Subject: Server lifter for our data halls

Hello,

Our technicians still lift servers into racks by hand, two or three people at a time, and we have had back injuries and dropped machines. We want an electric server lifter: a trolley that one person pushes down the aisle, with a platform that a battery drives up and down a mast.

The heaviest chassis weighs 130 kg. Take its weight as acting at the middle of the platform. Chassis are made for 19 inch racks (482.6 mm wide) and need at least 400 mm of depth under them. They are slid across by hand and must not be scratched. We load positions from 150 to 1,350 mm above the floor. The platform must stop within 5 mm of the rails, and the whole way up should take no more than 30 s with the load on. Its edge has to come right up to the rack, and nothing can reach under the rack.

The lifter must turn on the spot in a 1.2 m aisle and pass upright through a 2.0 m high door. Two people lift it into a van, so 80 kg is the limit. Starting it with the load on should take no more than 250 N.

We need 30 full lifts from one charge, and charging overnight from a 230 V socket that takes a CEE 7/7 plug. The load must stay up when the power is off. If whatever hoists the platform breaks, the load must not fall.

It is used indoors only, at 15 to 35 °C, on smooth, level floors.

We expect to take 500 a year, and can pay about €2,500 each. How and where you have it made is up to you.

Regards,
Data hall operations

The designer's answer:

**Loads**

I rate the lifter at 150 kg, to leave room above the 130 kg chassis. With about 12 kg of moving frame and platform, the hoist pulls 162 × 9.81 = 1.59 kN. The middle of the platform lies 274 mm in front of the hoisting line, so the load tips the carriage with 1,471 N × 0.274 m = 403 N m, or about 423 N m with the frame.

**Up to the rack, but not under it**

Without legs in front, 130 kg at 0.27 m needs a balancing moment of 35 kg m. An 80 kg lifter would need its centre of mass 0.44 m behind its front wheels. So two legs run forward beneath the platform, and the forks sink between them. The platform's edge leads the front castors by 4 mm, even when they swivel forward.

Under weight alone, forward tipping is worst with the full load at that edge and the front wheels trailing back, 102 mm behind it. The lifter's own centre of mass must then lie 150 × 102 / 70.7 = 216 mm behind the wheels' contact. Mast, motor and batteries all stand 399 mm or more behind it. Even with the 18 kg of platform, moving frame, legs and front castors counted as nothing, (70.7 − 18) × 399 / 70.7 = 297 mm. This leaves out the push that slides a chassis off: each 100 N at 1,350 mm adds 135 N m, and the sums above show only (297 − 216) mm × 70.7 kg × 9.81 = 56 N m to spare. Whether the lifter needs a hook to the rack must be worked out before release.

All four castors swivel, so the lifter turns on the spot. The rear pair has brakes.

**Main choices**

| Choice | Taken | Weighed against it |
|---|---|---|
| Mast | one fixed mast, 1,650 mm | A telescopic mast adds a second profile and rollers. A platform at 1,350 mm fits under a 2.0 m door without one. |
| Mast material | aluminium extrusion, about 7 kg | The same section in steel weighs about 20 kg, which takes the lifter to 84 kg. |
| Hoist | roller chain 06B-1 | A 4 mm rope wants a drum of about 80 mm: 1.39 kN × 42 mm = 58 N m at 130 kg, against 32 N m on the sprocket. A 4 mm pitch screw must turn at 600 rpm for 1.2 m in 30 s. It would work, but a long screw and nut cost more than stock chain. |
| Platform | nylon sheet | Bare steel scratches chassis. A mould this large is hard to pay off at 500 a year. |

**Carrying an overhung load inside the mast**

The carriage runs inside the slotted mast. Two axles 194 mm apart carry four 40 mm rollers. The upper pair bears on the front lips, the lower pair on the cross wall: 423 / 0.194 / 2 = 1.1 kN each. Two 55.5 mm rollers in the 56 mm bore guide it sideways. With the load 100 mm off centre, each takes 1,471 × 100 / 106 = 1.4 kN.

Behind the cross wall, one closed cell holds the chain's return run, and one of the two beside it holds the switch leads. T-slots in the back take the bolts of the spine, hoop and handle without drilling. A 20 mm tube hoop braces the mast at 1,528 mm from the rear corners of the base.

**Raising, holding and catching**

The chain loop leaves the mast through two windows and passes round a 15-tooth sprocket. The torque is 1.59 kN × 22.9 mm = 36 N m, or about 39 N m with losses, from a 45 N m worm gear motor. The chain breaks at 8.9 kN, 5.6 times its pull. A five-tooth comb ties it to the carriage, so the loop needs only an ordinary connecting link.

The worm does not lock itself, so a spring brake holds the load when the power is off. A freewheel in the sprocket lets weight alone lower the platform.

A 48 mm safety belt runs from the carriage to an inertia-locking reel on the mast head, to catch the load if the chain breaks.

Buttons must be held down. Each press starts at a creep of about 10 mm/s, so a short tap should move the platform 1 to 2 mm. Limit switches open 4 mm before the rubber buffers.

Letting go of a button stops the platform only while the controller works. So a latching emergency stop opens the motor's and the brake's own leads, and the spring brake closes. Cutting off the battery alone could fail: the loaded platform sinks at 0.11 m/s and gives up 1.59 kN × 0.11 m/s = 175 W, while 11 W keep the brake open. The button stands on top of the housing, 0.4 m from the handle's bar, in a yellow ring because the panel is red. Its contacts are rated 30 A, against 20 A at full load. Stopping the full load with it is still to be tested.

**Making 500 a year**

The price steers me to stock sections and laser-cut plate. I pay for dies and moulds only where one piece replaces several.

| Pieces | Material | Process, and what it asks |
|---|---|---|
| Mast | 6061-T6 | extruded, sawn, drilled, anodised; windows are rows of drilled holes, which need no long milling machine |
| Cross member; legs and posts | S235; S355 | sawn box tube, welded, powder coated |
| Castor arms, carriage, fork and head plates | S355 | laser cut, welded; threads cut after welding where seams are near |
| Fork tubes | S355 | sawn and mitred |
| Spine; housing and cover | S235; DC01 | laser cut, folded |
| Hoop; handle loop | S235; S355 | bent tube |
| Axles, rollers | C45 | turned, with ground axles |
| Platform | PA6 | routed from 15 mm sheet |
| Cap, hand control | ABS | moulded; 2.5 mm walls, 1.5° draft |

Bought parts are the gear motor with brake, chain, sprockets, castors, bearings, belt and reel, switches, two 12 V 12 Ah batteries and the charger.

**Order of assembly**

1. Weld and coat the base, legs, carriage, fork, hoop and handle.
2. Bolt on the legs and castors; fit the lower idler, its buffers and switch.
3. Bolt the mast to the spine, lower the carriage in from above, and fit the head and reel.
4. Fit the motor and sprocket, thread the open chain and close it. Push the comb in from the front, pin it from the side, and tension the chain with two jack screws.
5. Attach the belt and cap, then the electrics, hoop, handle and batteries.
6. Bolt on fork and platform, then close the cover.

**Check against the brief**

| Target | Verdict |
|---|---|
| 130 kg | rated 150 kg; to be tested at 187.5 kg |
| 482.6 mm chassis, 400 mm depth | met: 600 × 470 mm |
| No scratches | to be tested; the nylon top has no holes |
| 150 to 1,350 mm | 134 to 1,500 mm at the limit switches; the low end to be checked again with the pressure-sensitive edge |
| Within 5 mm of the rails | to be tested |
| Up in 30 s | to be tested; the full stroke takes 12.5 s at the motor's 46 rpm, and 17 s is allowed with the slow start |
| Edge to the rack, nothing under it | not yet shown: platform leads by 4 mm, and still by 2 mm with the play in the platform's and legs' bolt holes taken up, but the welded legs and fork need length tolerances that fit within those 2 mm |
| Turns in 1.2 m | met: about 1,015 mm circle, castors swung out |
| 2.0 m door | met: 1,786 mm |
| 80 kg | met: 70.7 kg |
| 250 N start | to be tested |
| 30 lifts a charge | to be tested; 30 × 17 s × 20 A = 2.8 Ah of 12 Ah |
| Overnight charge, CEE 7/7 | met: 12 Ah at 2 A is 6 h, plus the final top-up |
| Holds without power | spring brake; to be tested with the proof load |
| No fall if the hoist breaks | to be tested |
| Indoor use, 15 to 35 °C | to be tested warm, with repeated lifts |
| €2,500 | not costed, and quotes for parts and work at 500 a year are needed; stock tube, standard chain and a routed platform serve it |

**Trade-offs still open**

- The brake has no hand release. A dead battery leaves the platform where it is, even with a load on. The motor needs a brake with a release lever, and a way to keep that descent slow.
- The chain passes 26 mm above the floor, which limits the sills it can cross. I have yet to ask the buyer how high his are.
- The raised platform gives sideways: about 9 mm at its edge for 250 N, an estimate still to be tested. If that keeps a chassis from meeting its rails, mast and hoop must be stiffer.

**A platform that can crush**

Nothing senses an obstacle. Whatever lies under the platform bears its weight and the load until the platform is raised again, which can crush a hand or foot. Before release, a pressure-sensitive edge under the platform, the forks and the carriage's front plate, which reaches lower still, must stop the descent, and the platform must still come down to 150 mm.

This need is missed, as the model doesn't have the edge. Still to be worked out are its height, with 25 mm between platform and legs at 150 mm; its give, which must exceed the platform's stopping distance; and a lead that follows the carriage.

design.py (build123d, millimetres) builds the pieces and their assembly, and ends with product, the parts list, where each made piece names the folder of its shop programs. Its other words: bodies: what moves as one, the first standing still; joins: how the copies of a body hold; joints: a tree, each at 0 in the pose drawn; stops: copies that meet at the end of a range; couples: gears, screws, belts and cables; followers: pushed along until they touch; cables: drawn only; order: each copy with the way it comes from, and how far; show: about six seconds of the product at work; slings: cloth or cord fast to two bodies; carries: the load of its use; yearly: how many are made in a year; spec: the ratings, loads, sizes and flows of such a product. Part 1 of 3:

FILE: design.py
"""Electric mast server lifter: 150 kg at 235 mm, platform 130 to 1500 mm high, 24 V chain drive."""
import math

from build123d import *


# Mast; its front face lies on y = 0
MAST_W, MAST_D, MAST_L, MAST_CROWN, MAST_R = 64, 80, 1650, 1.5, 5
FOOT_Z = 75
MAST_TOP = FOOT_Z + MAST_L
SLOT_W, LIP, BORE_W, TRACK, BACK_T = 30, 5, 56, 40.6, 3  # tracks inside
CROSS_Y, CROSS_T, CELL_WALL, CHAIN_CELL, DUCT_Y = LIP + TRACK, 4, 2, 23, 66  # a cross wall closes three cells, one for the chain and two for leads
T_SLOT_X, T_SLOT_DEPTH, PORT_X, PORT_Y, PORT_TAP = 20.5, 7.7, 24, 53, 18  # two 8 mm T-slots; M6 screw ports
WINDOW_D, WINDOW_STEPS = 22, (-19, -2, 15)  # chain windows of three drilled holes, as the mast is too long to mill
IDLER_GAPS = (8, MAST_L - 41, MAST_L - 24, MAST_L - 7)  # like holes in the cross wall let the idlers through
WIRE_Z, WIRE_D, WIRE_DEPTH, GROMMET_D = 500, 7, 14, 10  # way out for the limit switch leads
NOTCH_AT, NOTCH_D, NOTCH_DEPTH = (-15, 48), 8, 12  # leads the top switch's leads into their cell
HEAD_W, HEAD_FRONT, HEAD_T = 73, -17, 8  # head plate under the cap
CAP_W, CAP_FRONT, CAP_H, CAP_SKIRT, CAP_SCREW_X = 80, -22, 68, 7, 29
WALL, DRAFT = 2.5, 1.5  # of all mouldings

# Chain drive, ISO 606 06B-1
PITCH, CHAIN_ROLLER, CHAIN_INSIDE, CHAIN_H, TOOTH_T = 9.525, 6.35, 5.72, 8.26, 5.3
IDLER_TEETH, DRIVE_TEETH, IDLER_W = 17, 15, 18
IDLER_R, DRIVE_R = (PITCH / 2 / math.sin(math.pi / teeth) for teeth in (IDLER_TEETH, DRIVE_TEETH))
IDLER_Y, LOW_IDLER_Z, TOP_IDLER_Z = 34, 56, MAST_TOP - 21
BEND_Y, DRIVE_Y, DRIVE_Z = 96, 130, 280  # two idlers lead the chain out of the mast and round the drive sprocket
BEND_RISE, CHAIN_Y = IDLER_R + DRIVE_R, IDLER_Y - IDLER_R
CHEEK_T, CHEEK_END, CHEEK_BACK, END_PLAY = 5, 23, 11, 0.3  # end play on each side of what is fitted to welded plates
CHEEK_X = IDLER_W / 2 + END_PLAY + CHEEK_T
PIN_D, PIN_HOLE, PIN_HEAD_D, PIN_HEAD_H, EDGE = 12, 12.2, 17, 2.5, 0.5
SHANK_D, PIN_L, PIN_GROOVE = PIN_D - 0.02, 2 * CHEEK_X + 3.4, 2 * (CHEEK_X + END_PLAY)
CLIP_T, GROOVE_W, GROOVE_D = 1, 1.1, 11.5  # DIN 471 12 x 1
BUFFER_H, BUFFER_L, BUFFER_Y, BUFFER_OUT = 10, 20, 26, 3  # let into the cheeks, which stop the webs once it is squeezed flush
SWITCH_AT, SWITCH_RISE, SWITCH_L, PLUNGER_L, PLUNGER_STROKE = (-20.5, 22.5), 15, 24, 11, 10  # limit switches open 4 before the buffers and never bottom
LUG_L, LUG_W, LUG_T = 13, 16, 6  # holds a limit switch
SHAFT_D, MOTOR_HOLES, MOTOR_PLATE_T, MOTOR_H, SET_SCREW_Z = 20, (32, 70), 8, 230, 27
RACE_D, RACE_L, COLLAR_D, CLUTCH_D = 30, 22, 34, 56  # the drive sprocket's freewheel: the motor lifts, and only weight lowers
TAKE_UP = (-2, 8)  # how far the motor slides: over two pitches of chain, which then come out at the connecting link
JACK_T, JACK_X, JACK_Y, JACK_RISE, JACK_EAR, JACK_L = 4, 21, -32, 75, 24, 35  # two screws against the spine draw the motor back square; 1.25 turns past snug give the chain 500 N

# Carriage, fork and platform
TABLE_Z, TABLE_LOW, TABLE_HIGH = 660, 130, 1500
TABLE_W, TABLE_D, TABLE_T, TABLE_R, TABLE_EDGE, TABLE_Y = 600, 470, 15, 25, 4, -31
OVERRUN = 4  # from the top height to the buffers
LIFT = (TABLE_LOW - TABLE_Z, TABLE_HIGH + OVERRUN - TABLE_Z)
SLIDE_W, SLIDE_T, SLIDE_GAP, SLIDE_Z = 60, 12, 5, (595, 810)
WEB_T, WEB_X, WEB_END, WEB_BACK = 5, 13.5, 14, 43
STANDOFF = CHEEK_END + BUFFER_OUT + WEB_END
AXLE_Z = (LOW_IDLER_Z + STANDOFF - LIFT[0], TOP_IDLER_Z - STANDOFF - LIFT[1])
AXLE_L, SEAT_D, BEARING_D, BEARING_W = 54, PIN_D - 0.01, 28, 8  # bearings 6001
SPACER_D, SPACER_BORE, SPACER_L = 16, 12.2, 3
BEARING_X = WEB_X + SPACER_L
CLIP_X = BEARING_X + BEARING_W + END_PLAY
ROLLER_D, ROLLER_W, ROLLER_X, ROLLER_BORE = 40, 12, 15, 24
ROLLER_SEAT, ROLLER_SHOULDER = BEARING_D - 0.02, BEARING_X + BEARING_W - ROLLER_X  # seat N7
AXLES = [(CROSS_Y - ROLLER_D / 2, AXLE_Z[0]), (LIP + ROLLER_D / 2, AXLE_Z[1])]  # the lower rollers bear on the cross wall, the upper on the lips
SIDE_ROLLER_D, SIDE_ROLLER_Z = BORE_W - 0.5, (AXLE_Z[0] + 44, AXLE_Z[1] - 44)  # each rolls on one side wall or the other
BRIDGE_Y, BRIDGE_T, BRIDGE_L, BRIDGE_HOLE = 30, 12, 28, PIN_D - 0.03  # joins the webs and holds a side roller's stub axle
STUB_START = WEB_X - BRIDGE_T
COMB_TEETH, KEEPER_D, KEEPER_L, KEEPER_PITCH = 5, 5, 28, 2 * PITCH  # the chain's anchor
COMB_L, COMB_SLOT, COMB_PIN_L, COMB_PIN_PITCH = COMB_TEETH * PITCH, WEB_T + 0.3, 40, 30  # the comb goes in from the front, and two pins cross it
FACE_Y, FORK_BOLT_X, FORK_BOLT_Z = -SLIDE_GAP - SLIDE_T, 18, (687, 757)
FORK_PLATE_T, FORK_PLATE_W, FORK_PLATE_H = 10, (152, 74), 163
FORK_W, FORK_H, FORK_WALL, FORK_X, FORK_L = 40, 30, 3, 170, 405
FORK_Y, FORK_Z = FACE_Y - FORK_PLATE_T - FORK_W / 2, TABLE_Z - TABLE_T - FORK_H
TABLE_SCREWS, INSERT_D, INSERT_DEPTH = (70, 360), 8, 10
TABLE_HOLE, KEY_HOLE = 8.5, 15  # room for the nylon to swell; the way in for screw and washer
BELT_W, BELT_T, ANCHOR_X, ANCHOR_Z, ANCHOR_T = 48, 1.2, 16, 793, 5
ANCHOR_BAR, SEWN = (23, 37), 72  # the belt's eye goes round the anchor's bar and is sewn back
REEL_Y, REEL_Z, REEL_T, SPOOL_D, BELT_SPARE = 9, MAST_TOP + 31, 2, 16, 120
ROLL_R = math.sqrt(SPOOL_D ** 2 / 4 + (BELT_SPARE - LIFT[0]) * BELT_T / math.pi)
ROLL_GAP = REEL_Y + 18  # head plate and reel are open to here; the full roll, 50 across, has 2 free all round

# Base
LEG, LEG_WALL, TUBE_R, LEG_MITRE = 40, 3, 4, 30
LEG_X, LEG_Z, LEG_TIP, FRONT_Y = 260, 70, -371, 52
PLATE_T, POST_Y, ARM_BOLT_Y, SIDE_BOLT_Z = 10, FRONT_Y + LEG / 2, 128, 119
SLEEVE_D, SLEEVE_BORE, SLEEVE_HOLE = 16, 11, 16.25  # keeps the post's bolt from crushing it
BEAM_H, BEAM_D, BEAM_WALL, BEAM_R, BEAM_L = 80, 50, 4, 6, 2 * LEG_X - LEG - 2 * PLATE_T
ARM_T, ARM_R, ARM_IN, ARM_Z = 12, 22, 175, FOOT_Z + BEAM_H
LEG_L, POST_L = POST_Y - LEG_TIP, ARM_Z - PLATE_T - LEG_Z - LEG / 2
TAB_Z, DECK_Z = LEG_Z + LEG - PLATE_T, ARM_Z + ARM_T
REBATE = 40  # the castor tab lies in the leg's top, back to here from its tip
FRONT_PIVOT_Y, FRONT_CASTOR = -429, dict(d=75, w=25, h=TAB_Z, trail=30, cup=44, bolt=10, pin=10)
REAR_PIVOT_Y, REAR_CASTOR = 218, dict(d=125, w=32, h=ARM_Z, trail=40, cup=50, bolt=12, pin=13)
PEDAL_DROP, PEDAL_SWING = 15, 7

# Housing
HOUSE_W, HOUSE_H, HOUSE_D, HOUSE_R = 416, 528, 140, 25
TAPER, RAKE, SHEET_T, LABEL_T = 6, 2.6, 2, 0.5
TOP_Z, BEAM_Y = DECK_Z + HOUSE_H, FRONT_Y + SHEET_T
RECESS, SPINE_T, SPINE_BOLT_Z, FLOOR_T = 34, 4, (188, 430, 675), 4  # spine behind the mast
SPINE_X, SPINE_Y, FLOOR_Z = RECESS + SPINE_T, MAST_D + SPINE_T, DECK_Z + FLOOR_T
NOTCH_W = 2 * SPINE_X + 0.4
COVER_T, COVER_OUT, COVER_FLANGE, COVER_SCREW_IN, COVER_SCREW_Z = 1.5, 17, 42, 29, (62, 455)
COVER_PLAY, LEAD_IN, LEAD_ANGLE, LEAD_L = 1, 12, 15, 500  # the flanges' edges turn in, and spring out to the screws
TRIM_W, TRIM_T, TRIM_L = 12, 6, 515
PULL_W, PULL_RISE, PULL_RIVETS = 100, 350, 70

# Hoop and handle
TUBE_D, TUBE_WALL = 20, 2
HOOP_Y, HOOP_KINK, HOOP_TOP, HOOP_R = 180, 265, 1528, 45
COLLAR, SOCKET, SOCKET_D = 6, 15, TUBE_D - 2 * TUBE_WALL - 0.4  # threaded feet in the hoop's ends
MOUNT_W, MOUNT_H, MOUNT_T, MOUNT_HOLES = 62, 100, 5, 76
STEM, STEM_WALL, BOW_HOLE = 30, 3, 20.25
STEM_Z, STEM_L, STEM_TAIL, STEM_DROP = 1153, 150, 28, 24
PARK_AT, PARK_HOLE, PARK_BORE, PLUG_PINS, PLUG_L = 80, 8, 4.6, 19, 62  # the CEE 7/7 plug parks in two grommets in the stem
LOOP_W, LOOP_H, LOOP_END, LOOP_R, LOOP_LEAN = 205, 170, 100, 50, 31
GRIP_D, GRIP_FROM = 30, 22
WEDGE_W, WEDGE_WALL, WEDGE_R, WEDGE_AT, WEDGE_ANGLE, WEDGE_BACK = 60, 2, 3, 60, 30, 31
WEDGE_L = 2 * WEDGE_AT * math.tan(math.radians(WEDGE_ANGLE / 2))
CONTROL_W, CONTROL_L, CONTROL_R, CONTROL_Y, BACK_H, FRONT_H = 48, 150, 10, 10, 16, 22
BUTTON_Y, BOSS_Y = (85, 115), (25, 137)
HOLSTER_L, HOLSTER_SIDE, TONGUE_W, POCKET_L, POCKET_LIP = 135, 100, 36, 32, 11  # the floor runs under both buttons, and lips lie over the control's foot

# Electrics
GLAND_AT, LAMP_AT, KEY_AT, STOP_AT = ((-98, 88), (98, 88)), ((-105, 128), (-55, 128)), (25, 128), (105, 141)
TAB_X, BRAKE_TABS, KEY_DEPTH, CONTROL_D, MAINS_D = 4, (31, 41), 45, 4.5, 6.8
CONTROL_ROUTE = [(-28, 226, 1055), (-96, 92, 745)]
MAINS_ROUTE = [(88, 160, 1095), (58, 120, 980), (66, 62, 800), (104, 38, 705), (136, 36, 650), (160, 36, 615), (168, 38, 660), (142, 50, 712), (114, 72, 735)]
CELL_W, CELL_D, CELL_L, CELL_TABS = 98, 95, 151, (25, -25)  # 12 V 12 Ah battery with 6.3 mm tabs
FOAM_SIZE, FOAM_T, FOAM_GAP = (40, 80), 8, 5.5
CELL_X, CELL_Y = -SPINE_X - CELL_W / 2, BEAM_Y + FOAM_GAP
CELL_FOOT_X, CELL_FOOT_Y, CELL_LUG = -158, (110, 138), (69, FLOOR_Z + 2 * CELL_L + 24)
FUSE_AT, FUSE_SIZE = (CELL_X, 166, 378), (14, 12, 36)
EARTH_X, EARTH_Z, BOND_RISE = 8, (462, 492), 310  # two earth studs on the spine and one on the cover
PANEL_W, PANEL_H, PANEL_Z, PANEL_HOLES = 260, 140, 590, 100
BOARD_X, CHARGER_X, CHARGER_HOLES = -79, 90, 120
BOARD_W, BOARD_H, BOARD_T, BOARD_HOLES, BOARD_LIFT = 100, 130, 1.6, (90, 120), 8
POWER_PINS = {name: (10 * k - 15, -52) for k, name in enumerate(("plus", "minus", "motor a", "motor b"))}
SIGNAL_PINS = {name: (5 * k - 35, 58) for k, name in enumerate((
    "charger plus", "charger minus", "key in", "key out", "control", "lamp", "lamp minus",
    "up", "top limit in", "top limit out", "down", "low limit in", "low limit out", "brake", "brake minus"))}

X, Y, Z = Vector(1, 0, 0), Vector(0, 1, 0), Vector(0, 0, 1)
SIDES = (-1, 1)
ON, UNDER = (Align.CENTER, Align.CENTER, Align.MIN), (Align.CENTER, Align.CENTER, Align.MAX)
CUT = Mode.SUBTRACT


def tan(degrees):
    return math.tan(math.radians(degrees))


def at(origin, axis=Z, across=None):
    """A place whose z points along axis, and whose x along across."""
    return Location(Plane(origin=origin, x_dir=across, z_dir=axis))


def holes(d, *places):
    """Cuts holes in the open sketch."""
    with BuildSketch(mode=Mode.PRIVATE) as pattern:
        with Locations(*places):
            Circle(d / 2)
    add(pattern.sketch, mode=CUT)


def grid(w, h, x=0, y=0):
    return [(x + a * w / 2, y + b * h / 2) for b in SIDES for a in SIDES]


def turned(*profile):
    """A piece turned about z from its half section (r, z)."""
    with BuildPart() as piece:
        with BuildSketch(Plane.XZ):
            Polygon(*profile, align=None)
        revolve(axis=Axis.Z)
    return piece.part


def ring(bore, d, h):
    return turned((bore / 2, 0), (d / 2, 0), (d / 2, h), (bore / 2, h))


def box_tube(w, h, wall, r, length, start=0, end=0):
    """Box tube along z from 0, w along x, its ends mitred about y."""
    with BuildPart() as tube:
        with BuildSketch(Plane.XY.offset(-w)):
            RectangleRounded(w, h, r)
            RectangleRounded(w - 2 * wall, h - 2 * wall, r - wall, mode=CUT)
        extrude(amount=length + 2 * w)
        split(bisect_by=Plane((0, 0, 0), z_dir=(-tan(start), 0, 1)), keep=Keep.TOP)
        split(bisect_by=Plane((0, 0, length), z_dir=(-tan(end), 0, 1)), keep=Keep.BOTTOM)
    return tube.part


def bent_tube(points, radius, d=TUBE_D, bore=TUBE_D - 2 * TUBE_WALL):
    with BuildPart() as tube:
        with BuildLine() as path:
            FilletPolyline(*points, radius=radius)
        with BuildSketch(Plane(points[0], z_dir=Vector(points[1]) - Vector(points[0]))):
            Circle(d / 2)
            Circle(bore / 2, mode=CUT)
        sweep(path=path.wire())
    return tube.part


def folded(plane, points, t, width):
    """A strip bent at one thickness inside, along its middle line in plane; it runs from there by width."""
    with BuildPart() as strip:
        with BuildSketch(plane):
            with BuildLine():
                FilletPolyline(*points, radius=1.5 * t)
            trace(line_width=t)
        extrude(amount=width, dir=plane.z_dir)
    return strip.part


# ---------------------------------------------------------------- base

def make_cross_member():
    with BuildPart() as beam:
        add(Plane.YZ.offset(-BEAM_L / 2) * box_tube(BEAM_D, BEAM_H, BEAM_WALL, BEAM_R, BEAM_L))
        with Locations((0, -BEAM_D / 2)):
            Box(NOTCH_W, 2 * (SPINE_Y - BEAM_Y), BEAM_H, mode=CUT)  # takes the spine
    return beam.part


def make_end_plate():
    with BuildPart() as plate:
        with BuildSketch(Plane.YZ):
            RectangleRounded(BEAM_D, BEAM_H, BEAM_R)
            holes(10, (POST_Y - BEAM_Y - BEAM_D / 2, SIDE_BOLT_Z - FOOT_Z - BEAM_H / 2))
        extrude(amount=PLATE_T / 2, both=True)
    return plate.part


def make_castor_arm(s):
    with BuildPart() as arm:
        with BuildSketch() as flat:
            inner = ARM_IN - LEG_X
            Polygon((inner, FRONT_Y), (ARM_R, FRONT_Y), (ARM_R, REAR_PIVOT_Y), (-ARM_R, REAR_PIVOT_Y), (-ARM_R, HOOP_Y), (-50, HOOP_Y - 20), (inner, HOOP_Y - 20), align=None)
            fillet(flat.vertices().filter_by_position(Axis.Y, FRONT_Y + 1, HOOP_Y), 10)
            with Locations((0, REAR_PIVOT_Y)):
                Circle(ARM_R)
            holes(12, (0, REAR_PIVOT_Y))  # ISO M12 castor bolt
            holes(11, (0, POST_Y), (0, ARM_BOLT_Y))
        extrude(amount=ARM_T)
        with Locations(at((0, HOOP_Y, 0), -Z)):
            CounterSinkHole(4.5, 9, counter_sink_angle=90)
    return arm.part if s > 0 else mirror(arm.part, Plane.YZ)


def make_spine():
    with BuildPart() as spine:
        x, y, front = RECESS + SPINE_T / 2, SPINE_T / 2, BEAM_Y - MAST_D
        add(folded(Plane.XY, [(-x, front), (-x, y), (x, y), (x, front)], SPINE_T, TOP_Z - FOOT_Z))
        with BuildSketch(Plane.XZ.shift_origin((0, 0, -FOOT_Z))):
            with Locations(*[(s * T_SLOT_X, z) for s in SIDES for z in SPINE_BOLT_Z]):
                Circle(4.5)
            with Locations(*grid(2 * T_SLOT_X, PANEL_HOLES, y=PANEL_Z)):
                Circle(2)
            with Locations((-T_SLOT_X, WIRE_Z)):
                Circle(GROMMET_D / 2)
            with Locations((0, DRIVE_Z)):
                RectangleRounded(IDLER_W - 1, 2 * (BEND_RISE + IDLER_R + 5), 6)  # chain window
        extrude(amount=-SPINE_T, mode=CUT)
        with Locations(at((-SPINE_X, CELL_LUG[0] - MAST_D, CELL_LUG[1] - FOOT_Z), -X)):
            Hole(2, SPINE_T)
    return spine.part


def idler_cheek(*outline):
    """A cheek about the pin of an idler; y points to the carriage."""
    with BuildPart() as cheek:
        with BuildSketch() as flat:
            Polygon((CHEEK_BACK, CHEEK_END), (6 - IDLER_Y, CHEEK_END), *outline, align=None)
            fillet(flat.vertices().group_by(Axis.Y)[-1], 2)
            with Locations((BUFFER_Y - IDLER_Y, CHEEK_END + BUFFER_OUT)):
                Rectangle(BUFFER_L + 0.4, 2 * BUFFER_H, mode=CUT)
            holes(PIN_HOLE, (0, 0))
        extrude(amount=CHEEK_T / 2, both=True)
    return cheek.part


def make_foot_cheek():
    seat, back = FOOT_Z - LOW_IDLER_Z, BEAM_Y + BEAM_D - IDLER_Y
    return idler_cheek((6 - IDLER_Y, 5), (-10, -18), (5, -22), (back, -4), (back, seat), (CHEEK_BACK, seat))


def make_head_cheek():
    return idler_cheek((6 - IDLER_Y, TOP_IDLER_Z - MAST_TOP), (CHEEK_BACK, TOP_IDLER_Z - MAST_TOP))


def make_switch_lug():
    with BuildPart() as lug:
        with Locations((-CHEEK_X - SWITCH_AT[0], 0)):
            Box(LUG_L, LUG_W, LUG_T, align=(Align.MAX, Align.CENTER, Align.CENTER))
        Hole(4)  # M8 x 1
    return lug.part


def make_drive_cheek():
    lug = BEND_Y - SPINE_Y
    with BuildPart() as cheek:
        with BuildSketch(Plane.YZ) as flat:
            with Locations((-lug, 0)):
                Rectangle(lug, 2 * (BEND_RISE + lug), align=(Align.MIN, Align.CENTER))
            with Locations((0, -BEND_RISE), (0, BEND_RISE)):
                Circle(lug)
            fillet(flat.vertices().filter_by_position(Axis.Y, -BEND_RISE, BEND_RISE, (False, False)), 5)
            holes(PIN_HOLE, (0, -BEND_RISE), (0, BEND_RISE))
        extrude(amount=CHEEK_T / 2, both=True)
    return cheek.part


def make_motor_plate():
    with BuildPart() as plate:
        with BuildSketch(Plane.YZ) as flat:
            with Locations((50, 50)):
                Rectangle(116, DRIVE_Z - FLOOR_Z + 50, align=Align.MAX)
            fillet(flat.vertices().group_by(Axis.Y)[-1], 8)
            with Locations((sum(TAKE_UP) / 2, 0)):  # the motor slides back to tension the chain, and is clamped on bare steel at 20 N m
                SlotCenterToCenter(TAKE_UP[1] - TAKE_UP[0], SHAFT_D + 6, mode=CUT)
                with GridLocations(*MOTOR_HOLES, 2, 2):
                    SlotCenterToCenter(TAKE_UP[1] - TAKE_UP[0], 9, mode=CUT)
        extrude(amount=MOTOR_PLATE_T)
    return plate.part


def make_jack_plate():
    """Lies under the motor's four bolts; its ears take the jack screws, above and below the shaft."""
    with BuildPart() as plate:
        with BuildSketch(Plane.YZ) as flat:
            w, side, end = MOTOR_HOLES[0] / 2 + 10, MOTOR_HOLES[1] / 2 + 12, JACK_RISE + JACK_EAR / 2
            Polygon((-w, -end), (0, -end), (w, -side), (w, side), (0, end), (-w, end), align=None)
            fillet(flat.vertices().filter_by(lambda v: v.X > -w), 5)
            holes(8.5, *grid(*MOTOR_HOLES))
            holes(SHAFT_D + 4, (0, 0))
        extrude(amount=-JACK_T)
        for s in SIDES:
            add(folded(Plane.XY.offset(s * JACK_RISE - JACK_EAR / 2), [(-JACK_T / 2, 2 - w), (-JACK_T / 2, JACK_Y), (JACK_X - SPINE_X - 11, JACK_Y)], JACK_T, JACK_EAR))
        with Locations(*[at((JACK_X - SPINE_X, JACK_Y, s * JACK_RISE), Y) for s in SIDES]):
            Hole(4)
    return plate.part


def on_side(s, inset, rise):
    """A place on a slanted side of the housing, inset from the cover's face, from the middle of the housing's front foot."""
    return at((s * (HOUSE_W / 2 - rise * tan(TAPER)), HOUSE_D - rise * tan(RAKE) - inset, rise), (s, 0, tan(TAPER)))


def on_flange(s, inset):
    """Half way up the outside of a flange of the cover; y runs along it."""
    side = on_side(s, inset, HOUSE_H / 2)
    out = side.z_axis.direction
    return at(side.position - out * (SHEET_T + COVER_PLAY), out, Vector(-s * tan(TAPER), -tan(RAKE), 1).cross(out))

def make_housing(s):
    with BuildPart() as half:
        with BuildSketch(Plane((HOUSE_W / 2, 0, 0), (1, 0, tan(TAPER)), (-tan(TAPER), 0, 1)).offset(-30)):
            with Locations((-HOUSE_W / 2, HOUSE_D)):
                RectangleRounded(HOUSE_W, 2 * HOUSE_D, HOUSE_R)
                RectangleRounded(HOUSE_W - 2 * SHEET_T, 2 * (HOUSE_D - SHEET_T), HOUSE_R - SHEET_T, mode=CUT)
        extrude(amount=HOUSE_H + 60)
        with BuildSketch(Plane.YZ.offset(RECESS)):
            back = HOUSE_D - COVER_OUT
            Polygon((-1, 0), (back, 0), (back - HOUSE_H * tan(RAKE), HOUSE_H), (-1, HOUSE_H), align=None)
        extrude(amount=HOUSE_W, mode=Mode.INTERSECT)
        with BuildSketch(Plane.XZ):  # the skirt before the cross-member
            neck, wing, low = ARM_IN - 0.5, LEG_X - LEG / 2 - 0.5, FOOT_Z - DECK_Z
            Polygon((RECESS, 0), (RECESS, low), (wing, low), (wing, -ARM_T), (neck, -ARM_T), (neck, 0), align=None)
        extrude(amount=-SHEET_T)
        with Locations(*[on_side(1, COVER_SCREW_IN, rise) for rise in COVER_SCREW_Z]):
            Hole(3, 5)
    return half.part if s > 0 else mirror(half.part, Plane.YZ)


def make_floor():
    with BuildPart() as floor:
        with BuildSketch() as flat:
            with Locations((0, BEAM_Y)):
                Rectangle(HOUSE_W - 2 * SHEET_T - 1, HOUSE_D - SHEET_T, align=(Align.CENTER, Align.MIN))
            fillet(flat.vertices().group_by(Axis.Y)[0], HOUSE_R - SHEET_T)
            fillet(flat.vertices().group_by(Axis.Y)[-1], 6)
            Rectangle(NOTCH_W, 2 * SPINE_Y + 0.4, mode=CUT)
            holes(4, *[(CELL_FOOT_X, y) for y in CELL_FOOT_Y])
        extrude(amount=FLOOR_T)
    return floor.part


def make_top_panel():
    back = FRONT_Y + HOUSE_D - HOUSE_H * tan(RAKE)
    with BuildPart() as panel:
        with BuildSketch() as flat:
            with Locations((0, FRONT_Y)):
                Rectangle(HOUSE_W - 2 * HOUSE_H * tan(TAPER), back - FRONT_Y, align=(Align.CENTER, Align.MIN))
            fillet(flat.vertices().group_by(Axis.Y)[0], HOUSE_R)
            fillet(flat.vertices().group_by(Axis.Y)[-1], 6)
            Rectangle(2 * RECESS, 2 * MAST_D + 1, mode=CUT)
            holes(16.2, *GLAND_AT)
            holes(12.2, *LAMP_AT)
            holes(22.3, KEY_AT, STOP_AT)
            with Locations(KEY_AT, STOP_AT):
                Rectangle(3.2, 13, align=(Align.CENTER, Align.MIN), mode=CUT)  # IEC 60947-5-1 notch: the switch can't turn
        extrude(amount=SHEET_T)
        add(folded(Plane.YZ.offset(-125), [(back, SHEET_T / 2), (back + 5, SHEET_T / 2), (back + 30, SHEET_T / 2 + 25 * tan(20))], SHEET_T, 250))  # lip
        fillet(panel.edges().filter_by(lambda e: e.length < SHEET_T + 0.1).filter_by_position(Axis.Y, back + 20, back + 40), 12)
    return panel.part


COVER_FACE = Plane((0, HOUSE_D, 0), (-1, 0, 0), (0, 1, tan(RAKE)))


def make_cover():
    with BuildPart() as cover:
        with BuildSketch(Plane.XZ):
            rises = (FLOOR_T + 0.5, HOUSE_H - 0.5)
            right = [(HOUSE_W / 2 - (SHEET_T + COVER_PLAY) * math.hypot(1, tan(TAPER)) - z * tan(TAPER), z) for z in rises]
            Polygon(*right, *[(-x, z) for x, z in reversed(right)], align=None)
        extrude(amount=-2 * HOUSE_D)
        split(bisect_by=COVER_FACE, keep=Keep.BOTTOM)
        fillet(cover.faces().sort_by(Axis.Y)[-1].edges().sort_by(SortBy.LENGTH)[-2:], COVER_T + 2)
        offset(amount=-COVER_T, openings=[cover.faces().sort_by(Axis.Y)[0], *cover.faces().filter_by(Axis.Z)])
        split(bisect_by=COVER_FACE.offset(-COVER_FLANGE), keep=Keep.TOP)
        for s in SIDES:
            edge = [(3 * s, 0), (-2 * s, 0), (-s * (2 + LEAD_IN), -LEAD_IN * tan(LEAD_ANGLE))]
            add(on_flange(s, COVER_FLANGE) * Pos(0, 0, -COVER_T / 2) * folded(Plane.XZ.offset(-LEAD_L / 2), edge, COVER_T, LEAD_L))
        with Locations(*[on_side(s, COVER_SCREW_IN, rise) for s in SIDES for rise in COVER_SCREW_Z]):
            Hole(3.2, 5)  # M5 clinch nuts
        with Locations(*[Location(COVER_FACE) * Pos(s * PULL_RIVETS / 2, PULL_RISE) for s in SIDES]):
            Hole(2.1, 5)
    return cover.part


def make_cover_pull():
    with BuildPart() as pull:
        add(folded(Plane.YZ.offset(-PULL_W / 2), [(-8, SHEET_T / 2), (13, SHEET_T / 2), (13, 20)], SHEET_T, PULL_W))
        fillet(pull.edges().filter_by(Axis.Y).group_by(Axis.Z)[-1], 6)
        with GridLocations(PULL_RIVETS, 0, 2, 1):
            Hole(2.1)
    return pull.part


def make_trim():
    with BuildPart() as trim:
        Box(TRIM_W, TRIM_L, TRIM_T, align=ON)
    return trim.part


def make_rating_plate():
    with BuildPart() as plate:
        with BuildSketch():
            RectangleRounded(100, 62, 3)
        extrude(amount=LABEL_T)
    return plate.part


def make_leg():
    with BuildPart() as leg:
        add(box_tube(LEG, LEG, LEG_WALL, TUBE_R, LEG_L, 45, LEG_MITRE))
        with Locations((LEG / 2, 0, LEG_L - REBATE)):
            Box(2 * PLATE_T, LEG, 2 * REBATE, align=ON, mode=CUT)
    return leg.part


def make_post():
    with BuildPart() as post:
        add(box_tube(LEG, LEG, LEG_WALL, TUBE_R, POST_L, 45))
        with Locations(at((0, 0, SIDE_BOLT_Z - LEG_Z - LEG / 2), Y)):
            Hole(SLEEVE_HOLE / 2)
    return post.part


def make_post_sleeve():
    return ring(SLEEVE_BORE, SLEEVE_D, LEG)


def make_post_cap():
    with BuildPart() as cap:
        with BuildSketch():
            with Locations((0, -LEG / 2)):
                RectangleRounded(LEG, ARM_BOLT_Y - FRONT_Y + 16, TUBE_R, align=(Align.CENTER, Align.MIN))
            holes(10, (0, 0), (0, ARM_BOLT_Y - POST_Y))
        extrude(amount=PLATE_T)
    return cap.part


def make_castor_tab():
    with BuildPart() as tab:
        with BuildSketch():
            Circle(LEG / 2)
            Rectangle(LEG, LEG_TIP + REBATE - FRONT_PIVOT_Y, align=(Align.CENTER, Align.MIN))
            holes(10, (0, 0))  # ISO M10 castor bolt
        extrude(amount=PLATE_T)
    return tab.part


def make_leg_end():
    with BuildPart() as plate:
        Box(LEG, (TAB_Z - LEG_Z) * math.hypot(1, tan(LEG_MITRE)), LEG_WALL, align=(Align.CENTER, Align.MIN, Align.MIN))
    return plate.part


# ---------------------------------------------------------------- mast and head

def make_mast_section():
    half, side, inner, cell = MAST_W / 2, BORE_W / 2, CROSS_Y + CROSS_T, CHAIN_CELL / 2
    with BuildSketch() as section:
        Polygon((0, 0), (half, 0), (half + MAST_CROWN, 20), (half + MAST_CROWN, 56), (half, MAST_D), (0, MAST_D), align=None)
        fillet(section.vertices().group_by(Axis.X)[1], MAST_R)
        Polygon((0, 0), (SLOT_W / 2, 0), (SLOT_W / 2, LIP), (side, LIP), (side, CROSS_Y), (0, CROSS_Y), align=None, mode=CUT)
        Polygon((0, inner), (cell, inner), (cell, MAST_D - BACK_T), (0, MAST_D - BACK_T), align=None, mode=CUT)
        Polygon((cell + CELL_WALL, inner), (PORT_X - 5, inner), (PORT_X - 5, PORT_Y + 5), (side, PORT_Y + 5), (side, DUCT_Y), (cell + CELL_WALL, DUCT_Y), align=None, mode=CUT)
        with Locations((T_SLOT_X, MAST_D - BACK_T)):
            Rectangle(14, T_SLOT_DEPTH, align=(Align.CENTER, Align.MAX), mode=CUT)
            Rectangle(8.4, 8, mode=CUT)
        fillet(section.vertices().filter_by_position(Axis.X, 1, side), 0.5)
        with Locations((PORT_X, PORT_Y)):
            Circle(2.5, mode=CUT)
            Rectangle(2.4, 6, align=(Align.CENTER, Align.MIN), mode=CUT)
        mirror(about=Plane.YZ)
    return section.sketch


WINDOW_Z = [DRIVE_Z + s * (BEND_RISE + step) - FOOT_Z for s in SIDES for step in WINDOW_STEPS]


def make_mast():
    with BuildPart() as mast:
        extrude(make_mast_section(), amount=MAST_L)
        with Locations(*[(s * PORT_X, PORT_Y, MAST_L) for s in SIDES]):
            Hole(3, PORT_TAP)
        with Locations(*[at((0, MAST_D, z), Y) for z in WINDOW_Z]):
            Hole(WINDOW_D / 2, 5)
        with Locations(*[at((0, CROSS_Y, z), -Y) for z in IDLER_GAPS]):
            Hole(WINDOW_D / 2, CROSS_T + 1)
        r = NOTCH_D / 2
        add(Pos(*NOTCH_AT, MAST_L) * turned((0, 0), (r, 0), (r, -NOTCH_DEPTH), (0, -NOTCH_DEPTH - r / tan(59))), mode=CUT)  # ends in the drill's point
        with Locations(at((-T_SLOT_X, MAST_D, WIRE_Z - FOOT_Z), Y)):
            Hole(WIRE_D / 2, WIRE_DEPTH + 2)
    return mast.part


def head_outline(w, back):
    """Head plate and reel foot: open in front for the roll, and in the middle for the chain."""
    with BuildSketch() as flat:
        with Locations((0, HEAD_FRONT)):
            RectangleRounded(w, back - HEAD_FRONT, 3, align=(Align.CENTER, Align.MIN))
            RectangleRounded(BELT_W + 2, 2 * (ROLL_GAP - HEAD_FRONT), 4, mode=CUT)
        with Locations((0, IDLER_Y)):
            RectangleRounded(IDLER_W - 1, 56, 4, mode=CUT)
        holes(6.6, *[(s * PORT_X, PORT_Y) for s in SIDES])
    return flat.sketch


def make_head_plate():
    with BuildPart() as plate:
        extrude(head_outline(HEAD_W, MAST_D), amount=HEAD_T)
        with Locations(*[at((s * CAP_SCREW_X, MAST_D, HEAD_T / 2), Y) for s in SIDES]):
            Hole(2, 8)
    return plate.part


def cap_body(inset=0):
    """The cap's solid shape, or the room in it."""
    back = MAST_D + WALL + (CAP_SKIRT + HEAD_T) * tan(DRAFT)
    with BuildPart() as body:
        with BuildSketch(Plane.YZ) as side:
            Polygon((CAP_FRONT - 10 * tan(DRAFT), -10), (back + 10 * tan(DRAFT), -10), (back - 50 * tan(DRAFT), 50), (48, CAP_H),
                    (CAP_FRONT + CAP_H * tan(DRAFT), CAP_H), align=None)
            fillet(side.vertices().group_by(Axis.Y)[-1].sort_by(Axis.X)[0], 26)
            fillet(side.vertices().filter_by_position(Axis.X, 40, back).filter_by_position(Axis.Y, 0, CAP_H), 12)
            if inset:
                offset(amount=-inset)
        extrude(amount=CAP_W, both=True)
        with BuildSketch(Plane.XZ):
            Trapezoid(CAP_W - 2 * inset, CAP_H + 10, 90 - DRAFT, align=(Align.CENTER, Align.MIN))
        extrude(amount=2 * MAST_D, both=True, mode=Mode.INTERSECT)
        fillet([e for e in body.edges() if abs(e.center().X) > 30 and e.center().Z > 1], 4 - inset)
    return body.part


def make_cap():
    with BuildPart() as cap:
        add(cap_body())
        add(cap_body(WALL), mode=CUT)
        with BuildSketch(Plane.XZ.offset(-MAST_D)):
            window = Trapezoid(46, 44, 87, align=(Align.CENTER, Align.MIN))  # behind the reel
            fillet(window.vertices().group_by(Axis.Y)[-1], 4)
            with GridLocations(2 * CAP_SCREW_X, 0, 2, 1):
                SlotCenterToCenter(2 * CAP_SKIRT + HEAD_T, 4.5, rotation=90)
        extrude(amount=6, both=True, mode=CUT)
        with BuildSketch(Plane.XZ.offset(-CAP_FRONT)):
            notch = Trapezoid(BELT_W + 6, 12, 85, align=(Align.CENTER, Align.MIN))  # before the belt
            fillet(notch.vertices().group_by(Axis.Y)[-1], 2)
        extrude(amount=6, both=True, mode=CUT)
    return cap.part


def make_reel():
    with BuildPart() as reel:
        rise = REEL_Z - MAST_TOP - HEAD_T
        extrude(head_outline(BELT_W + 16, MAST_D - 4), amount=REEL_T)
        for s in SIDES:
            with BuildSketch(Plane.YZ.offset(s * (BELT_W / 2 + 1))):
                Polygon((HEAD_FRONT, REEL_T), (PORT_Y - 6, REEL_T), (PORT_Y - 6, 20), (REEL_Y + 10, rise + 15), (HEAD_FRONT, rise), align=None)
            extrude(amount=s * REEL_T)
            with Locations(at((s * (BELT_W / 2 + 1), REEL_Y, rise), s * X)):
                Cylinder(20, 9, align=ON)  # the spring's case, and the inertia lock's
        with Locations(at((0, REEL_Y, rise), X)):
            Cylinder(SPOOL_D / 2, BELT_W + 2)
    return reel.part


def make_belt():
    with BuildPart() as belt:
        back, front, t = FACE_Y - REEL_Y, FACE_Y - ANCHOR_T - REEL_Y, BELT_T
        low, high = (ANCHOR_Z + z - REEL_Z for z in ANCHOR_BAR)
        neck, end = high + 8, high + 8 + SEWN
        with BuildSketch(Plane.YZ):
            Circle(ROLL_R)
            Polygon((0.1 - ROLL_R, 0), (back, end), (back - t, end), (back - t, neck + t), (front - t, high), (front - t, low - t),
                    (back + t, low - t), (back + t, end), (0.1 - ROLL_R + t, 0), align=None)
            Polygon((back, neck), (front, high), (front, low), (back, low), align=None, mode=CUT)  # the eye
            Circle(SPOOL_D / 2, mode=CUT)
        extrude(amount=BELT_W / 2, both=True)
    return belt.part


def make_buffer():
    with BuildPart() as buffer:
        Box(CHEEK_T, BUFFER_L, BUFFER_H, align=ON)
    return buffer.part


# ---------------------------------------------------------------- chain drive

WHEELS = [(IDLER_Y, TOP_IDLER_Z, -IDLER_R), (BEND_Y, DRIVE_Z + BEND_RISE, IDLER_R), (DRIVE_Y, DRIVE_Z, -DRIVE_R),
          (BEND_Y, DRIVE_Z - BEND_RISE, IDLER_R), (IDLER_Y, LOW_IDLER_Z, -IDLER_R)]  # y, z, radius (less than 0: clockwise), as the chain runs


def chain_pins():
    """Where the chain's pins lie, from the foot of the front run upward."""
    ways = [math.atan2(b[1] - a[1], b[0] - a[0]) + math.asin((a[2] - b[2]) / math.dist(a[:2], b[:2])) for a, b in zip(WHEELS[-1:] + WHEELS, WHEELS)]
    rim = lambda wheel, way: Vector(0, wheel[0] + wheel[2] * math.sin(way), wheel[1] - wheel[2] * math.cos(way))
    route = []
    for k, wheel in enumerate(WHEELS):
        way, sense = ways[k], math.copysign(1, wheel[2])
        wrap = sense * ((sense * (ways[(k + 1) % len(WHEELS)] - way)) % math.tau)
        run = Edge.make_line(rim(WHEELS[k - 1], way), rim(wheel, way))
        route += [(run, run.length / PITCH), (Edge.make_three_point_arc(*(rim(wheel, way + f * wrap) for f in (0, 0.5, 1))), wrap / 2 / math.asin(PITCH / 2 / wheel[2]))]
    total = sum(pitches for _, pitches in route)
    step, along, pins = total / (2 * round(total / 2)), 0, []
    for edge, pitches in route:
        while along < pitches - 1e-6:
            pins.append(edge @ (along / pitches))
            along += step
        along -= pitches
    return pins


PINS = chain_pins()
COMB_Z = min((p.Z for p in PINS if p.Y < IDLER_Y), key=lambda z: abs(z - sum(AXLE_Z) / 2)) + PITCH / 2
KEEPERS = [(CHAIN_Y + (CHAIN_H + KEEPER_D) / 2 + 0.5, COMB_Z + s * KEEPER_PITCH / 2) for s in SIDES]
COMB_PINS = [(FACE_Y + SLIDE_T / 2, COMB_Z + s * COMB_PIN_PITCH / 2) for s in SIDES]


def in_mesh(wheel):
    """The place of a sprocket, with a gap on a roller of the chain."""
    centre = Vector(0, *wheel[:2])
    return at(centre, X, min(PINS, key=lambda p: (p - centre).length) - centre)


def make_chain():
    links = []
    for inside, across, d in ((CHAIN_INSIDE, 8.5, CHAIN_ROLLER), (8.6, 10.7, 3.2)):  # inner link, outer link
        with BuildPart() as link:
            with BuildSketch():
                SlotCenterToCenter(PITCH, CHAIN_H)
            extrude(amount=across / 2, both=True)
            Box(3 * PITCH, 2 * CHAIN_H, inside, mode=CUT)
            with GridLocations(PITCH, 0, 2, 1):
                Cylinder(d / 2, 13.5 if links else inside)
                if not links:
                    Hole(1.7)
        links.append(link.part.solid())
    return Compound([links[k % 2].moved(at((p + q) / 2, X, q - p)) for k, (p, q) in enumerate(zip(PINS, PINS[1:] + PINS[:1]))])


def sprocket(teeth, radius):
    with BuildPart() as wheel:
        with BuildSketch():
            Circle(radius + 2)
            with PolarLocations(radius, teeth):
                Circle(CHAIN_ROLLER / 2 + 0.1, mode=CUT)
                Polygon((-1.5, -2.9), (3, -5), (3, 5), (-1.5, 2.9), align=None, mode=CUT)
        extrude(amount=TOOTH_T / 2, both=True)
    return wheel.part


def make_idler():
    with BuildPart() as idler:
        add(sprocket(IDLER_TEETH, IDLER_R))
        Cylinder(18, 12)
        Hole(9.05)
    return idler.part


def make_drive_sprocket():
    with BuildPart() as wheel:
        add(sprocket(DRIVE_TEETH, DRIVE_R))
        add(turned((0, 0), (COLLAR_D / 2, 0), (COLLAR_D / 2, 8), (CLUTCH_D / 2, 8), (CLUTCH_D / 2, RACE_L - 0.1), (0, RACE_L - 0.1)))
        Hole(RACE_D / 2 + 0.05)
    return wheel.part


def make_freewheel_race():
    with BuildPart() as race:
        start, end = -TOOTH_T / 2, 2 * SET_SCREW_Z - RACE_L
        add(turned((SHAFT_D / 2, start), (RACE_D / 2, start), (RACE_D / 2, RACE_L), (COLLAR_D / 2, RACE_L), (COLLAR_D / 2, end), (SHAFT_D / 2, end)))
        Box(12.8, 6, 2 * end, align=(Align.MIN, Align.CENTER, Align.CENTER), mode=CUT)  # DIN 6885 keyway
        with Locations(*[at(way * COLLAR_D / 2 + Z * SET_SCREW_Z, way) for way in (X, -Y)]):
            Hole(3, 9)
    return race.part


def make_key():
    with BuildPart() as key:
        with BuildSketch(Plane.YZ.offset(SHAFT_D / 2 - 3.5)):
            with Locations((0, 17)):
                SlotOverall(32, 6, rotation=90)
        extrude(amount=6)
    return key.part


def make_motor_shaft():
    with BuildPart() as shaft:
        with Locations((0, 0, -4)):
            Cylinder(SHAFT_D / 2, SPINE_X + MOTOR_PLATE_T + 34, align=ON)
        add(make_key(), mode=CUT)
    return shaft.part


def make_motor():
    with BuildPart() as motor:
        with BuildSketch(Plane.YZ):
            with Locations((-12, 0)):
                RectangleRounded(114, 92, 12)
        extrude(amount=70)
        with Locations((36, -38, 46)):
            Cylinder(35, MOTOR_H - 76, align=ON)
            Cylinder(31, MOTOR_H - 46, align=ON)  # the brake on the motor's tail
        with Locations(*[(x, -3, MOTOR_H - 60) for x in (26, 46)]):
            Box(6.3, 20, 0.8)
        with Locations(*[(x, -5, MOTOR_H - 15) for x in BRAKE_TABS]):
            Box(2.8, 14, 0.8)
        with Locations(*[at((0, y, z), -X) for y, z in grid(*MOTOR_HOLES)]):
            Hole(4, 16)
        with Locations(at((0, 0, 0), -X)):
            Hole(SHAFT_D / 2 + 0.05, 30.1)
    return motor.part


def groove(r, z):
    """Corners of a circlip's groove from z upward."""
    return [(r, z), (GROOVE_D / 2, z), (GROOVE_D / 2, z + GROOVE_W), (r, z + GROOVE_W)]


def make_idler_pin():
    r = SHANK_D / 2
    return turned((0, -PIN_HEAD_H), (PIN_HEAD_D / 2, -PIN_HEAD_H), (PIN_HEAD_D / 2, 0), (r, 0), *groove(r, PIN_GROOVE), (r, PIN_L - EDGE), (r - EDGE, PIN_L), (0, PIN_L))


# ---------------------------------------------------------------- carriage, fork, platform

def make_slide_plate():
    with BuildPart() as plate:
        with BuildSketch(Plane.XZ):
            RectangleRounded(SLIDE_W, SLIDE_Z[1] - SLIDE_Z[0], 3, align=(Align.CENTER, Align.MIN))
            holes(8, *[(s * FORK_BOLT_X, z - SLIDE_Z[0]) for s in SIDES for z in FORK_BOLT_Z])
            holes(8, *[(s * ANCHOR_X, ANCHOR_Z - SLIDE_Z[0]) for s in SIDES])
            with Locations((0, COMB_Z - SLIDE_Z[0])):
                SlotCenterToCenter(COMB_L, COMB_SLOT, rotation=90, mode=CUT)
        extrude(amount=SLIDE_T)
        with Locations(*[at((0, y + SLIDE_GAP, z - SLIDE_Z[0]), X) for y, z in COMB_PINS]):
            Hole(KEEPER_D / 2)
    return plate.part

def make_web():
    with BuildPart() as web:
        with BuildSketch(Plane.YZ.shift_origin((0, 0, -AXLE_Z[0]))) as flat:
            low, high = AXLE_Z[0] - WEB_END, AXLE_Z[1] + WEB_END
            Polygon((-SLIDE_GAP, low), (WEB_BACK, low), (WEB_BACK, high), (8, high), (-SLIDE_GAP, ANCHOR_Z - 12), align=None)
            with Locations(*[(BRIDGE_Y, z) for z in SIDE_ROLLER_Z]):
                Rectangle(WEB_BACK, SIDE_ROLLER_D, align=(Align.MIN, Align.CENTER), mode=CUT)
            fillet(flat.vertices().filter_by_position(Axis.X, 0, WEB_BACK), 2)
            with Locations(*[(BRIDGE_Y, z) for z in SIDE_ROLLER_Z]):
                Rectangle(2 * BRIDGE_T, BRIDGE_L + 0.2, mode=CUT)
            holes(PIN_D, *AXLES)
            holes(KEEPER_D, *KEEPERS)
        extrude(amount=WEB_T / 2, both=True)
    return web.part


def make_bridge():
    with BuildPart() as bridge:
        Box(2 * WEB_X, BRIDGE_L, BRIDGE_T, align=UNDER)
        Hole(BRIDGE_HOLE / 2)
    return bridge.part


def make_comb():
    """Its teeth stand between the chain's rollers, and two pins behind keep the chain on them."""
    with BuildPart() as comb:
        with BuildSketch(Plane.YZ):
            with Locations((FACE_Y, 0)):
                Rectangle(CHAIN_Y + 3.5 - FACE_Y, COMB_L, align=(Align.MIN, Align.CENTER))
            holes(KEEPER_D, *[(y, z - COMB_Z) for y, z in COMB_PINS])
            with Locations((CHAIN_Y + 5, 0)), GridLocations(0, PITCH, 1, COMB_TEETH + 1):
                SlotCenterToCenter(10, CHAIN_ROLLER + 0.25, mode=CUT)
        extrude(amount=WEB_T / 2, both=True)
    return comb.part


def make_axle():
    r, end = SEAT_D / 2, AXLE_L / 2
    half = [*groove(r, CLIP_X), (r, end - EDGE), (r - EDGE, end), (0, end)]
    return turned(*[(x, -z) for x, z in reversed(half)], *half)


def make_stub_axle():
    """Like one end of an axle."""
    r, end = PIN_D / 2, AXLE_L / 2
    return turned((0, STUB_START), (r - EDGE, STUB_START), (r, STUB_START + EDGE), *groove(r, CLIP_X), (r, end - EDGE), (r - EDGE, end), (0, end))


def make_roller(d=ROLLER_D):
    r, seat = d / 2, ROLLER_SEAT / 2
    return turned((seat + EDGE, 0), (r - EDGE, 0), (r, EDGE), (r, ROLLER_W - EDGE), (r - EDGE, ROLLER_W), (ROLLER_BORE / 2, ROLLER_W),
                  (ROLLER_BORE / 2, ROLLER_SHOULDER), (seat, ROLLER_SHOULDER), (seat, EDGE))


def make_side_roller():
    return make_roller(SIDE_ROLLER_D)


def make_spacer():
    return ring(SPACER_BORE, SPACER_D, SPACER_L)


def make_belt_anchor():
    with BuildPart() as anchor:
        with BuildSketch(Plane.XZ):
            with Locations((0, -13)):
                RectangleRounded(SLIDE_W, 13 + ANCHOR_BAR[1], 3, align=(Align.CENTER, Align.MIN))
            with Locations((0, ANCHOR_BAR[0])):
                RectangleRounded(BELT_W + 2, ANCHOR_T, 1, align=(Align.CENTER, Align.MAX), mode=CUT)
            holes(9, *[(s * ANCHOR_X, 0) for s in SIDES])
        extrude(amount=ANCHOR_T)
    return anchor.part


def make_fork_plate():
    with BuildPart() as plate:
        with BuildSketch(Plane.XZ) as flat:
            foot, top = (w / 2 for w in FORK_PLATE_W)
            Polygon((-foot, 0), (foot, 0), (top, FORK_PLATE_H), (-top, FORK_PLATE_H), align=None)
            fillet(flat.vertices(), 6)
            holes(9, *[(s * FORK_BOLT_X, z - FORK_Z) for s in SIDES for z in FORK_BOLT_Z])
        extrude(amount=FORK_PLATE_T)
    return plate.part


def make_fork_back():
    return box_tube(FORK_W, FORK_H, FORK_WALL, TUBE_R, 2 * FORK_X, 45, -45)


def make_fork_arm(s):
    with BuildPart() as arm:
        add(box_tube(FORK_W, FORK_H, FORK_WALL, TUBE_R, FORK_L, 45))
        with Locations(*[at((0, -s * FORK_H / 2, z), -s * Y) for z in TABLE_SCREWS]):
            Hole(TABLE_HOLE / 2)
            Hole(KEY_HOLE / 2, FORK_WALL + 1)
    return arm.part


INSERTS = [(s * FORK_X, FORK_Y - z - TABLE_Y + TABLE_D / 2) for s in SIDES for z in TABLE_SCREWS]


def make_platform():
    with BuildPart() as platform:
        with BuildSketch():
            RectangleRounded(TABLE_W, TABLE_D, TABLE_R)
        extrude(amount=TABLE_T)
        fillet(platform.edges().filter_by(Plane.XY), TABLE_EDGE)
        with Locations(*INSERTS):
            Cylinder(INSERT_D / 2, INSERT_DEPTH, align=ON, mode=CUT)  # for threaded inserts
    return platform.part


# ---------------------------------------------------------------- hoop, handle, hand control

def hoop_points():
    """Corners of the hoop's centre line, from the middle between its feet."""
    knee = Vector(0, 0, HOOP_KINK - DECK_Z - COLLAR)
    rise = Vector(0, MAST_D + MOUNT_T + TUBE_D / 2 - HOOP_Y, HOOP_TOP - HOOP_KINK)
    spread = math.atan2(LEG_X, rise.length - HOOP_R) - math.asin(HOOP_R / math.hypot(LEG_X, rise.length - HOOP_R))
    return [X * -LEG_X, knee - X * LEG_X, knee + rise.normalized() * (LEG_X / math.tan(spread)), knee + X * LEG_X, X * LEG_X]


def make_hoop():
    return bent_tube(hoop_points(), HOOP_R)


def make_hoop_foot():
    r = SOCKET_D / 2
    return turned((4, 0), (TUBE_D / 2, 0), (TUBE_D / 2, COLLAR), (r, COLLAR), (r, COLLAR + SOCKET - EDGE), (r - EDGE, COLLAR + SOCKET), (4, COLLAR + SOCKET))


def make_mast_plate():
    with BuildPart() as plate:
        with BuildSketch():
            RectangleRounded(MOUNT_W, MOUNT_H, 6)
            holes(9, *grid(2 * T_SLOT_X, MOUNT_HOLES))
        extrude(amount=MOUNT_T)
    return plate.part


def make_stem():
    with BuildPart() as stem:
        add(box_tube(STEM, STEM, STEM_WALL, TUBE_R, STEM_L + STEM_TAIL, STEM_DROP))
        with Locations(at((0, 0, STEM_L), Y)):
            Hole(BOW_HOLE / 2)
        with Locations(*[at((0, -STEM / 2, PARK_AT + s * PLUG_PINS / 2), Y) for s in SIDES]):
            Hole(PARK_HOLE / 2, STEM_WALL + 1)
    return stem.part


def loop_points(start=0.5):
    return [(start, 0, 0), (LOOP_W, 0, 0), (LOOP_W, LOOP_H, 0), (LOOP_END, LOOP_H, 0)]


def make_handle_bow():
    return bent_tube(loop_points(), LOOP_R)


def make_grip():
    return bent_tube(loop_points(GRIP_FROM), LOOP_R, GRIP_D, TUBE_D - 1)


def make_wedge():
    return box_tube(WEDGE_W, STEM, WEDGE_WALL, WEDGE_R, WEDGE_L, -WEDGE_ANGLE / 2, WEDGE_ANGLE / 2)


def make_holster():
    with BuildPart() as holster:
        x, z, start = CONTROL_W / 2 + 1 + SHEET_T / 2, SHEET_T / 2, CONTROL_Y + 6
        top, end = SHEET_T + BACK_H + FRONT_H + 1 + z, CONTROL_Y + POCKET_L
        add(folded(Plane.XZ.offset(-HOLSTER_SIDE), [(-x, 20), (-x, z), (x, z), (x, 20)], SHEET_T, HOLSTER_SIDE - start))
        fillet(holster.edges().filter_by(Axis.X).group_by(Axis.Z)[-1].group_by(Axis.Y)[-1], 5)
        add(folded(Plane.XZ.offset(-end), [(POCKET_LIP - x, top), (-x, top), (-x, z), (x, z), (x, top), (x - POCKET_LIP, top)], SHEET_T, end - start))
        add(folded(Plane.YZ.offset(-TONGUE_W / 2), [(start, z), (CONTROL_Y - z, z), (CONTROL_Y - z, 12)], SHEET_T, TONGUE_W))
        with Locations((0, start)):
            Box(TONGUE_W, HOLSTER_L - start, SHEET_T, align=(Align.CENTER, Align.MIN, Align.MIN))
        fillet(holster.edges().filter_by(Axis.Z).group_by(Axis.Y)[-1], 8)
        fillet(holster.edges().filter_by(Axis.Z).group_by(Axis.Z)[-1], 3)
    return holster.part


def shell_body(h, inset=0):
    """Half of the hand control as a solid, or the room in it, from the parting upward."""
    with BuildPart() as body:
        with BuildSketch():
            with Locations((0, CONTROL_L / 2)):
                RectangleRounded(CONTROL_W - 2 * inset, CONTROL_L - 2 * inset, CONTROL_R - inset)
        extrude(amount=h - inset, taper=DRAFT)
        fillet(body.edges().group_by(Axis.Z)[-1], 6 - inset)
    return body.part


def shell(h, boss_d):
    with BuildPart() as half:
        add(shell_body(h))
        add(shell_body(h, WALL), mode=CUT)
        with Locations(*[(0, y) for y in BOSS_Y]):
            Cone(boss_d / 2, boss_d / 2 + 0.3, h - 1, align=ON)
        fillet([e for e in half.edges(Select.LAST) if e.is_closed and abs(e.center().Z - h + WALL) < 0.01], 0.7)
        with Locations(at((0, 0, 0), Y)):
            Hole(4, 4)  # the cord's bush
    return half.part


def make_control_front():
    with BuildPart() as front:
        add(shell(FRONT_H, 6))
        with Locations(*[(0, y) for y in BOSS_Y]):
            Cone(1.2, 1.05, FRONT_H - WALL, align=ON, mode=CUT)
        with Locations(*[(0, y, FRONT_H) for y in BUTTON_Y]):
            Hole(8.1, 4)
    return front.part


def screw_wells():
    with BuildPart() as wells:
        with Locations(*[(0, y, 3) for y in BOSS_Y]):
            Cone(3.1, 3.4, BACK_H - 2, align=ON)
    return wells.part


def make_control_back():
    with BuildPart() as back:
        add(shell(BACK_H, 10))
        add(screw_wells(), mode=CUT)
        with Locations(*[(0, y) for y in BOSS_Y]):
            Hole(1.6)
    return back.part
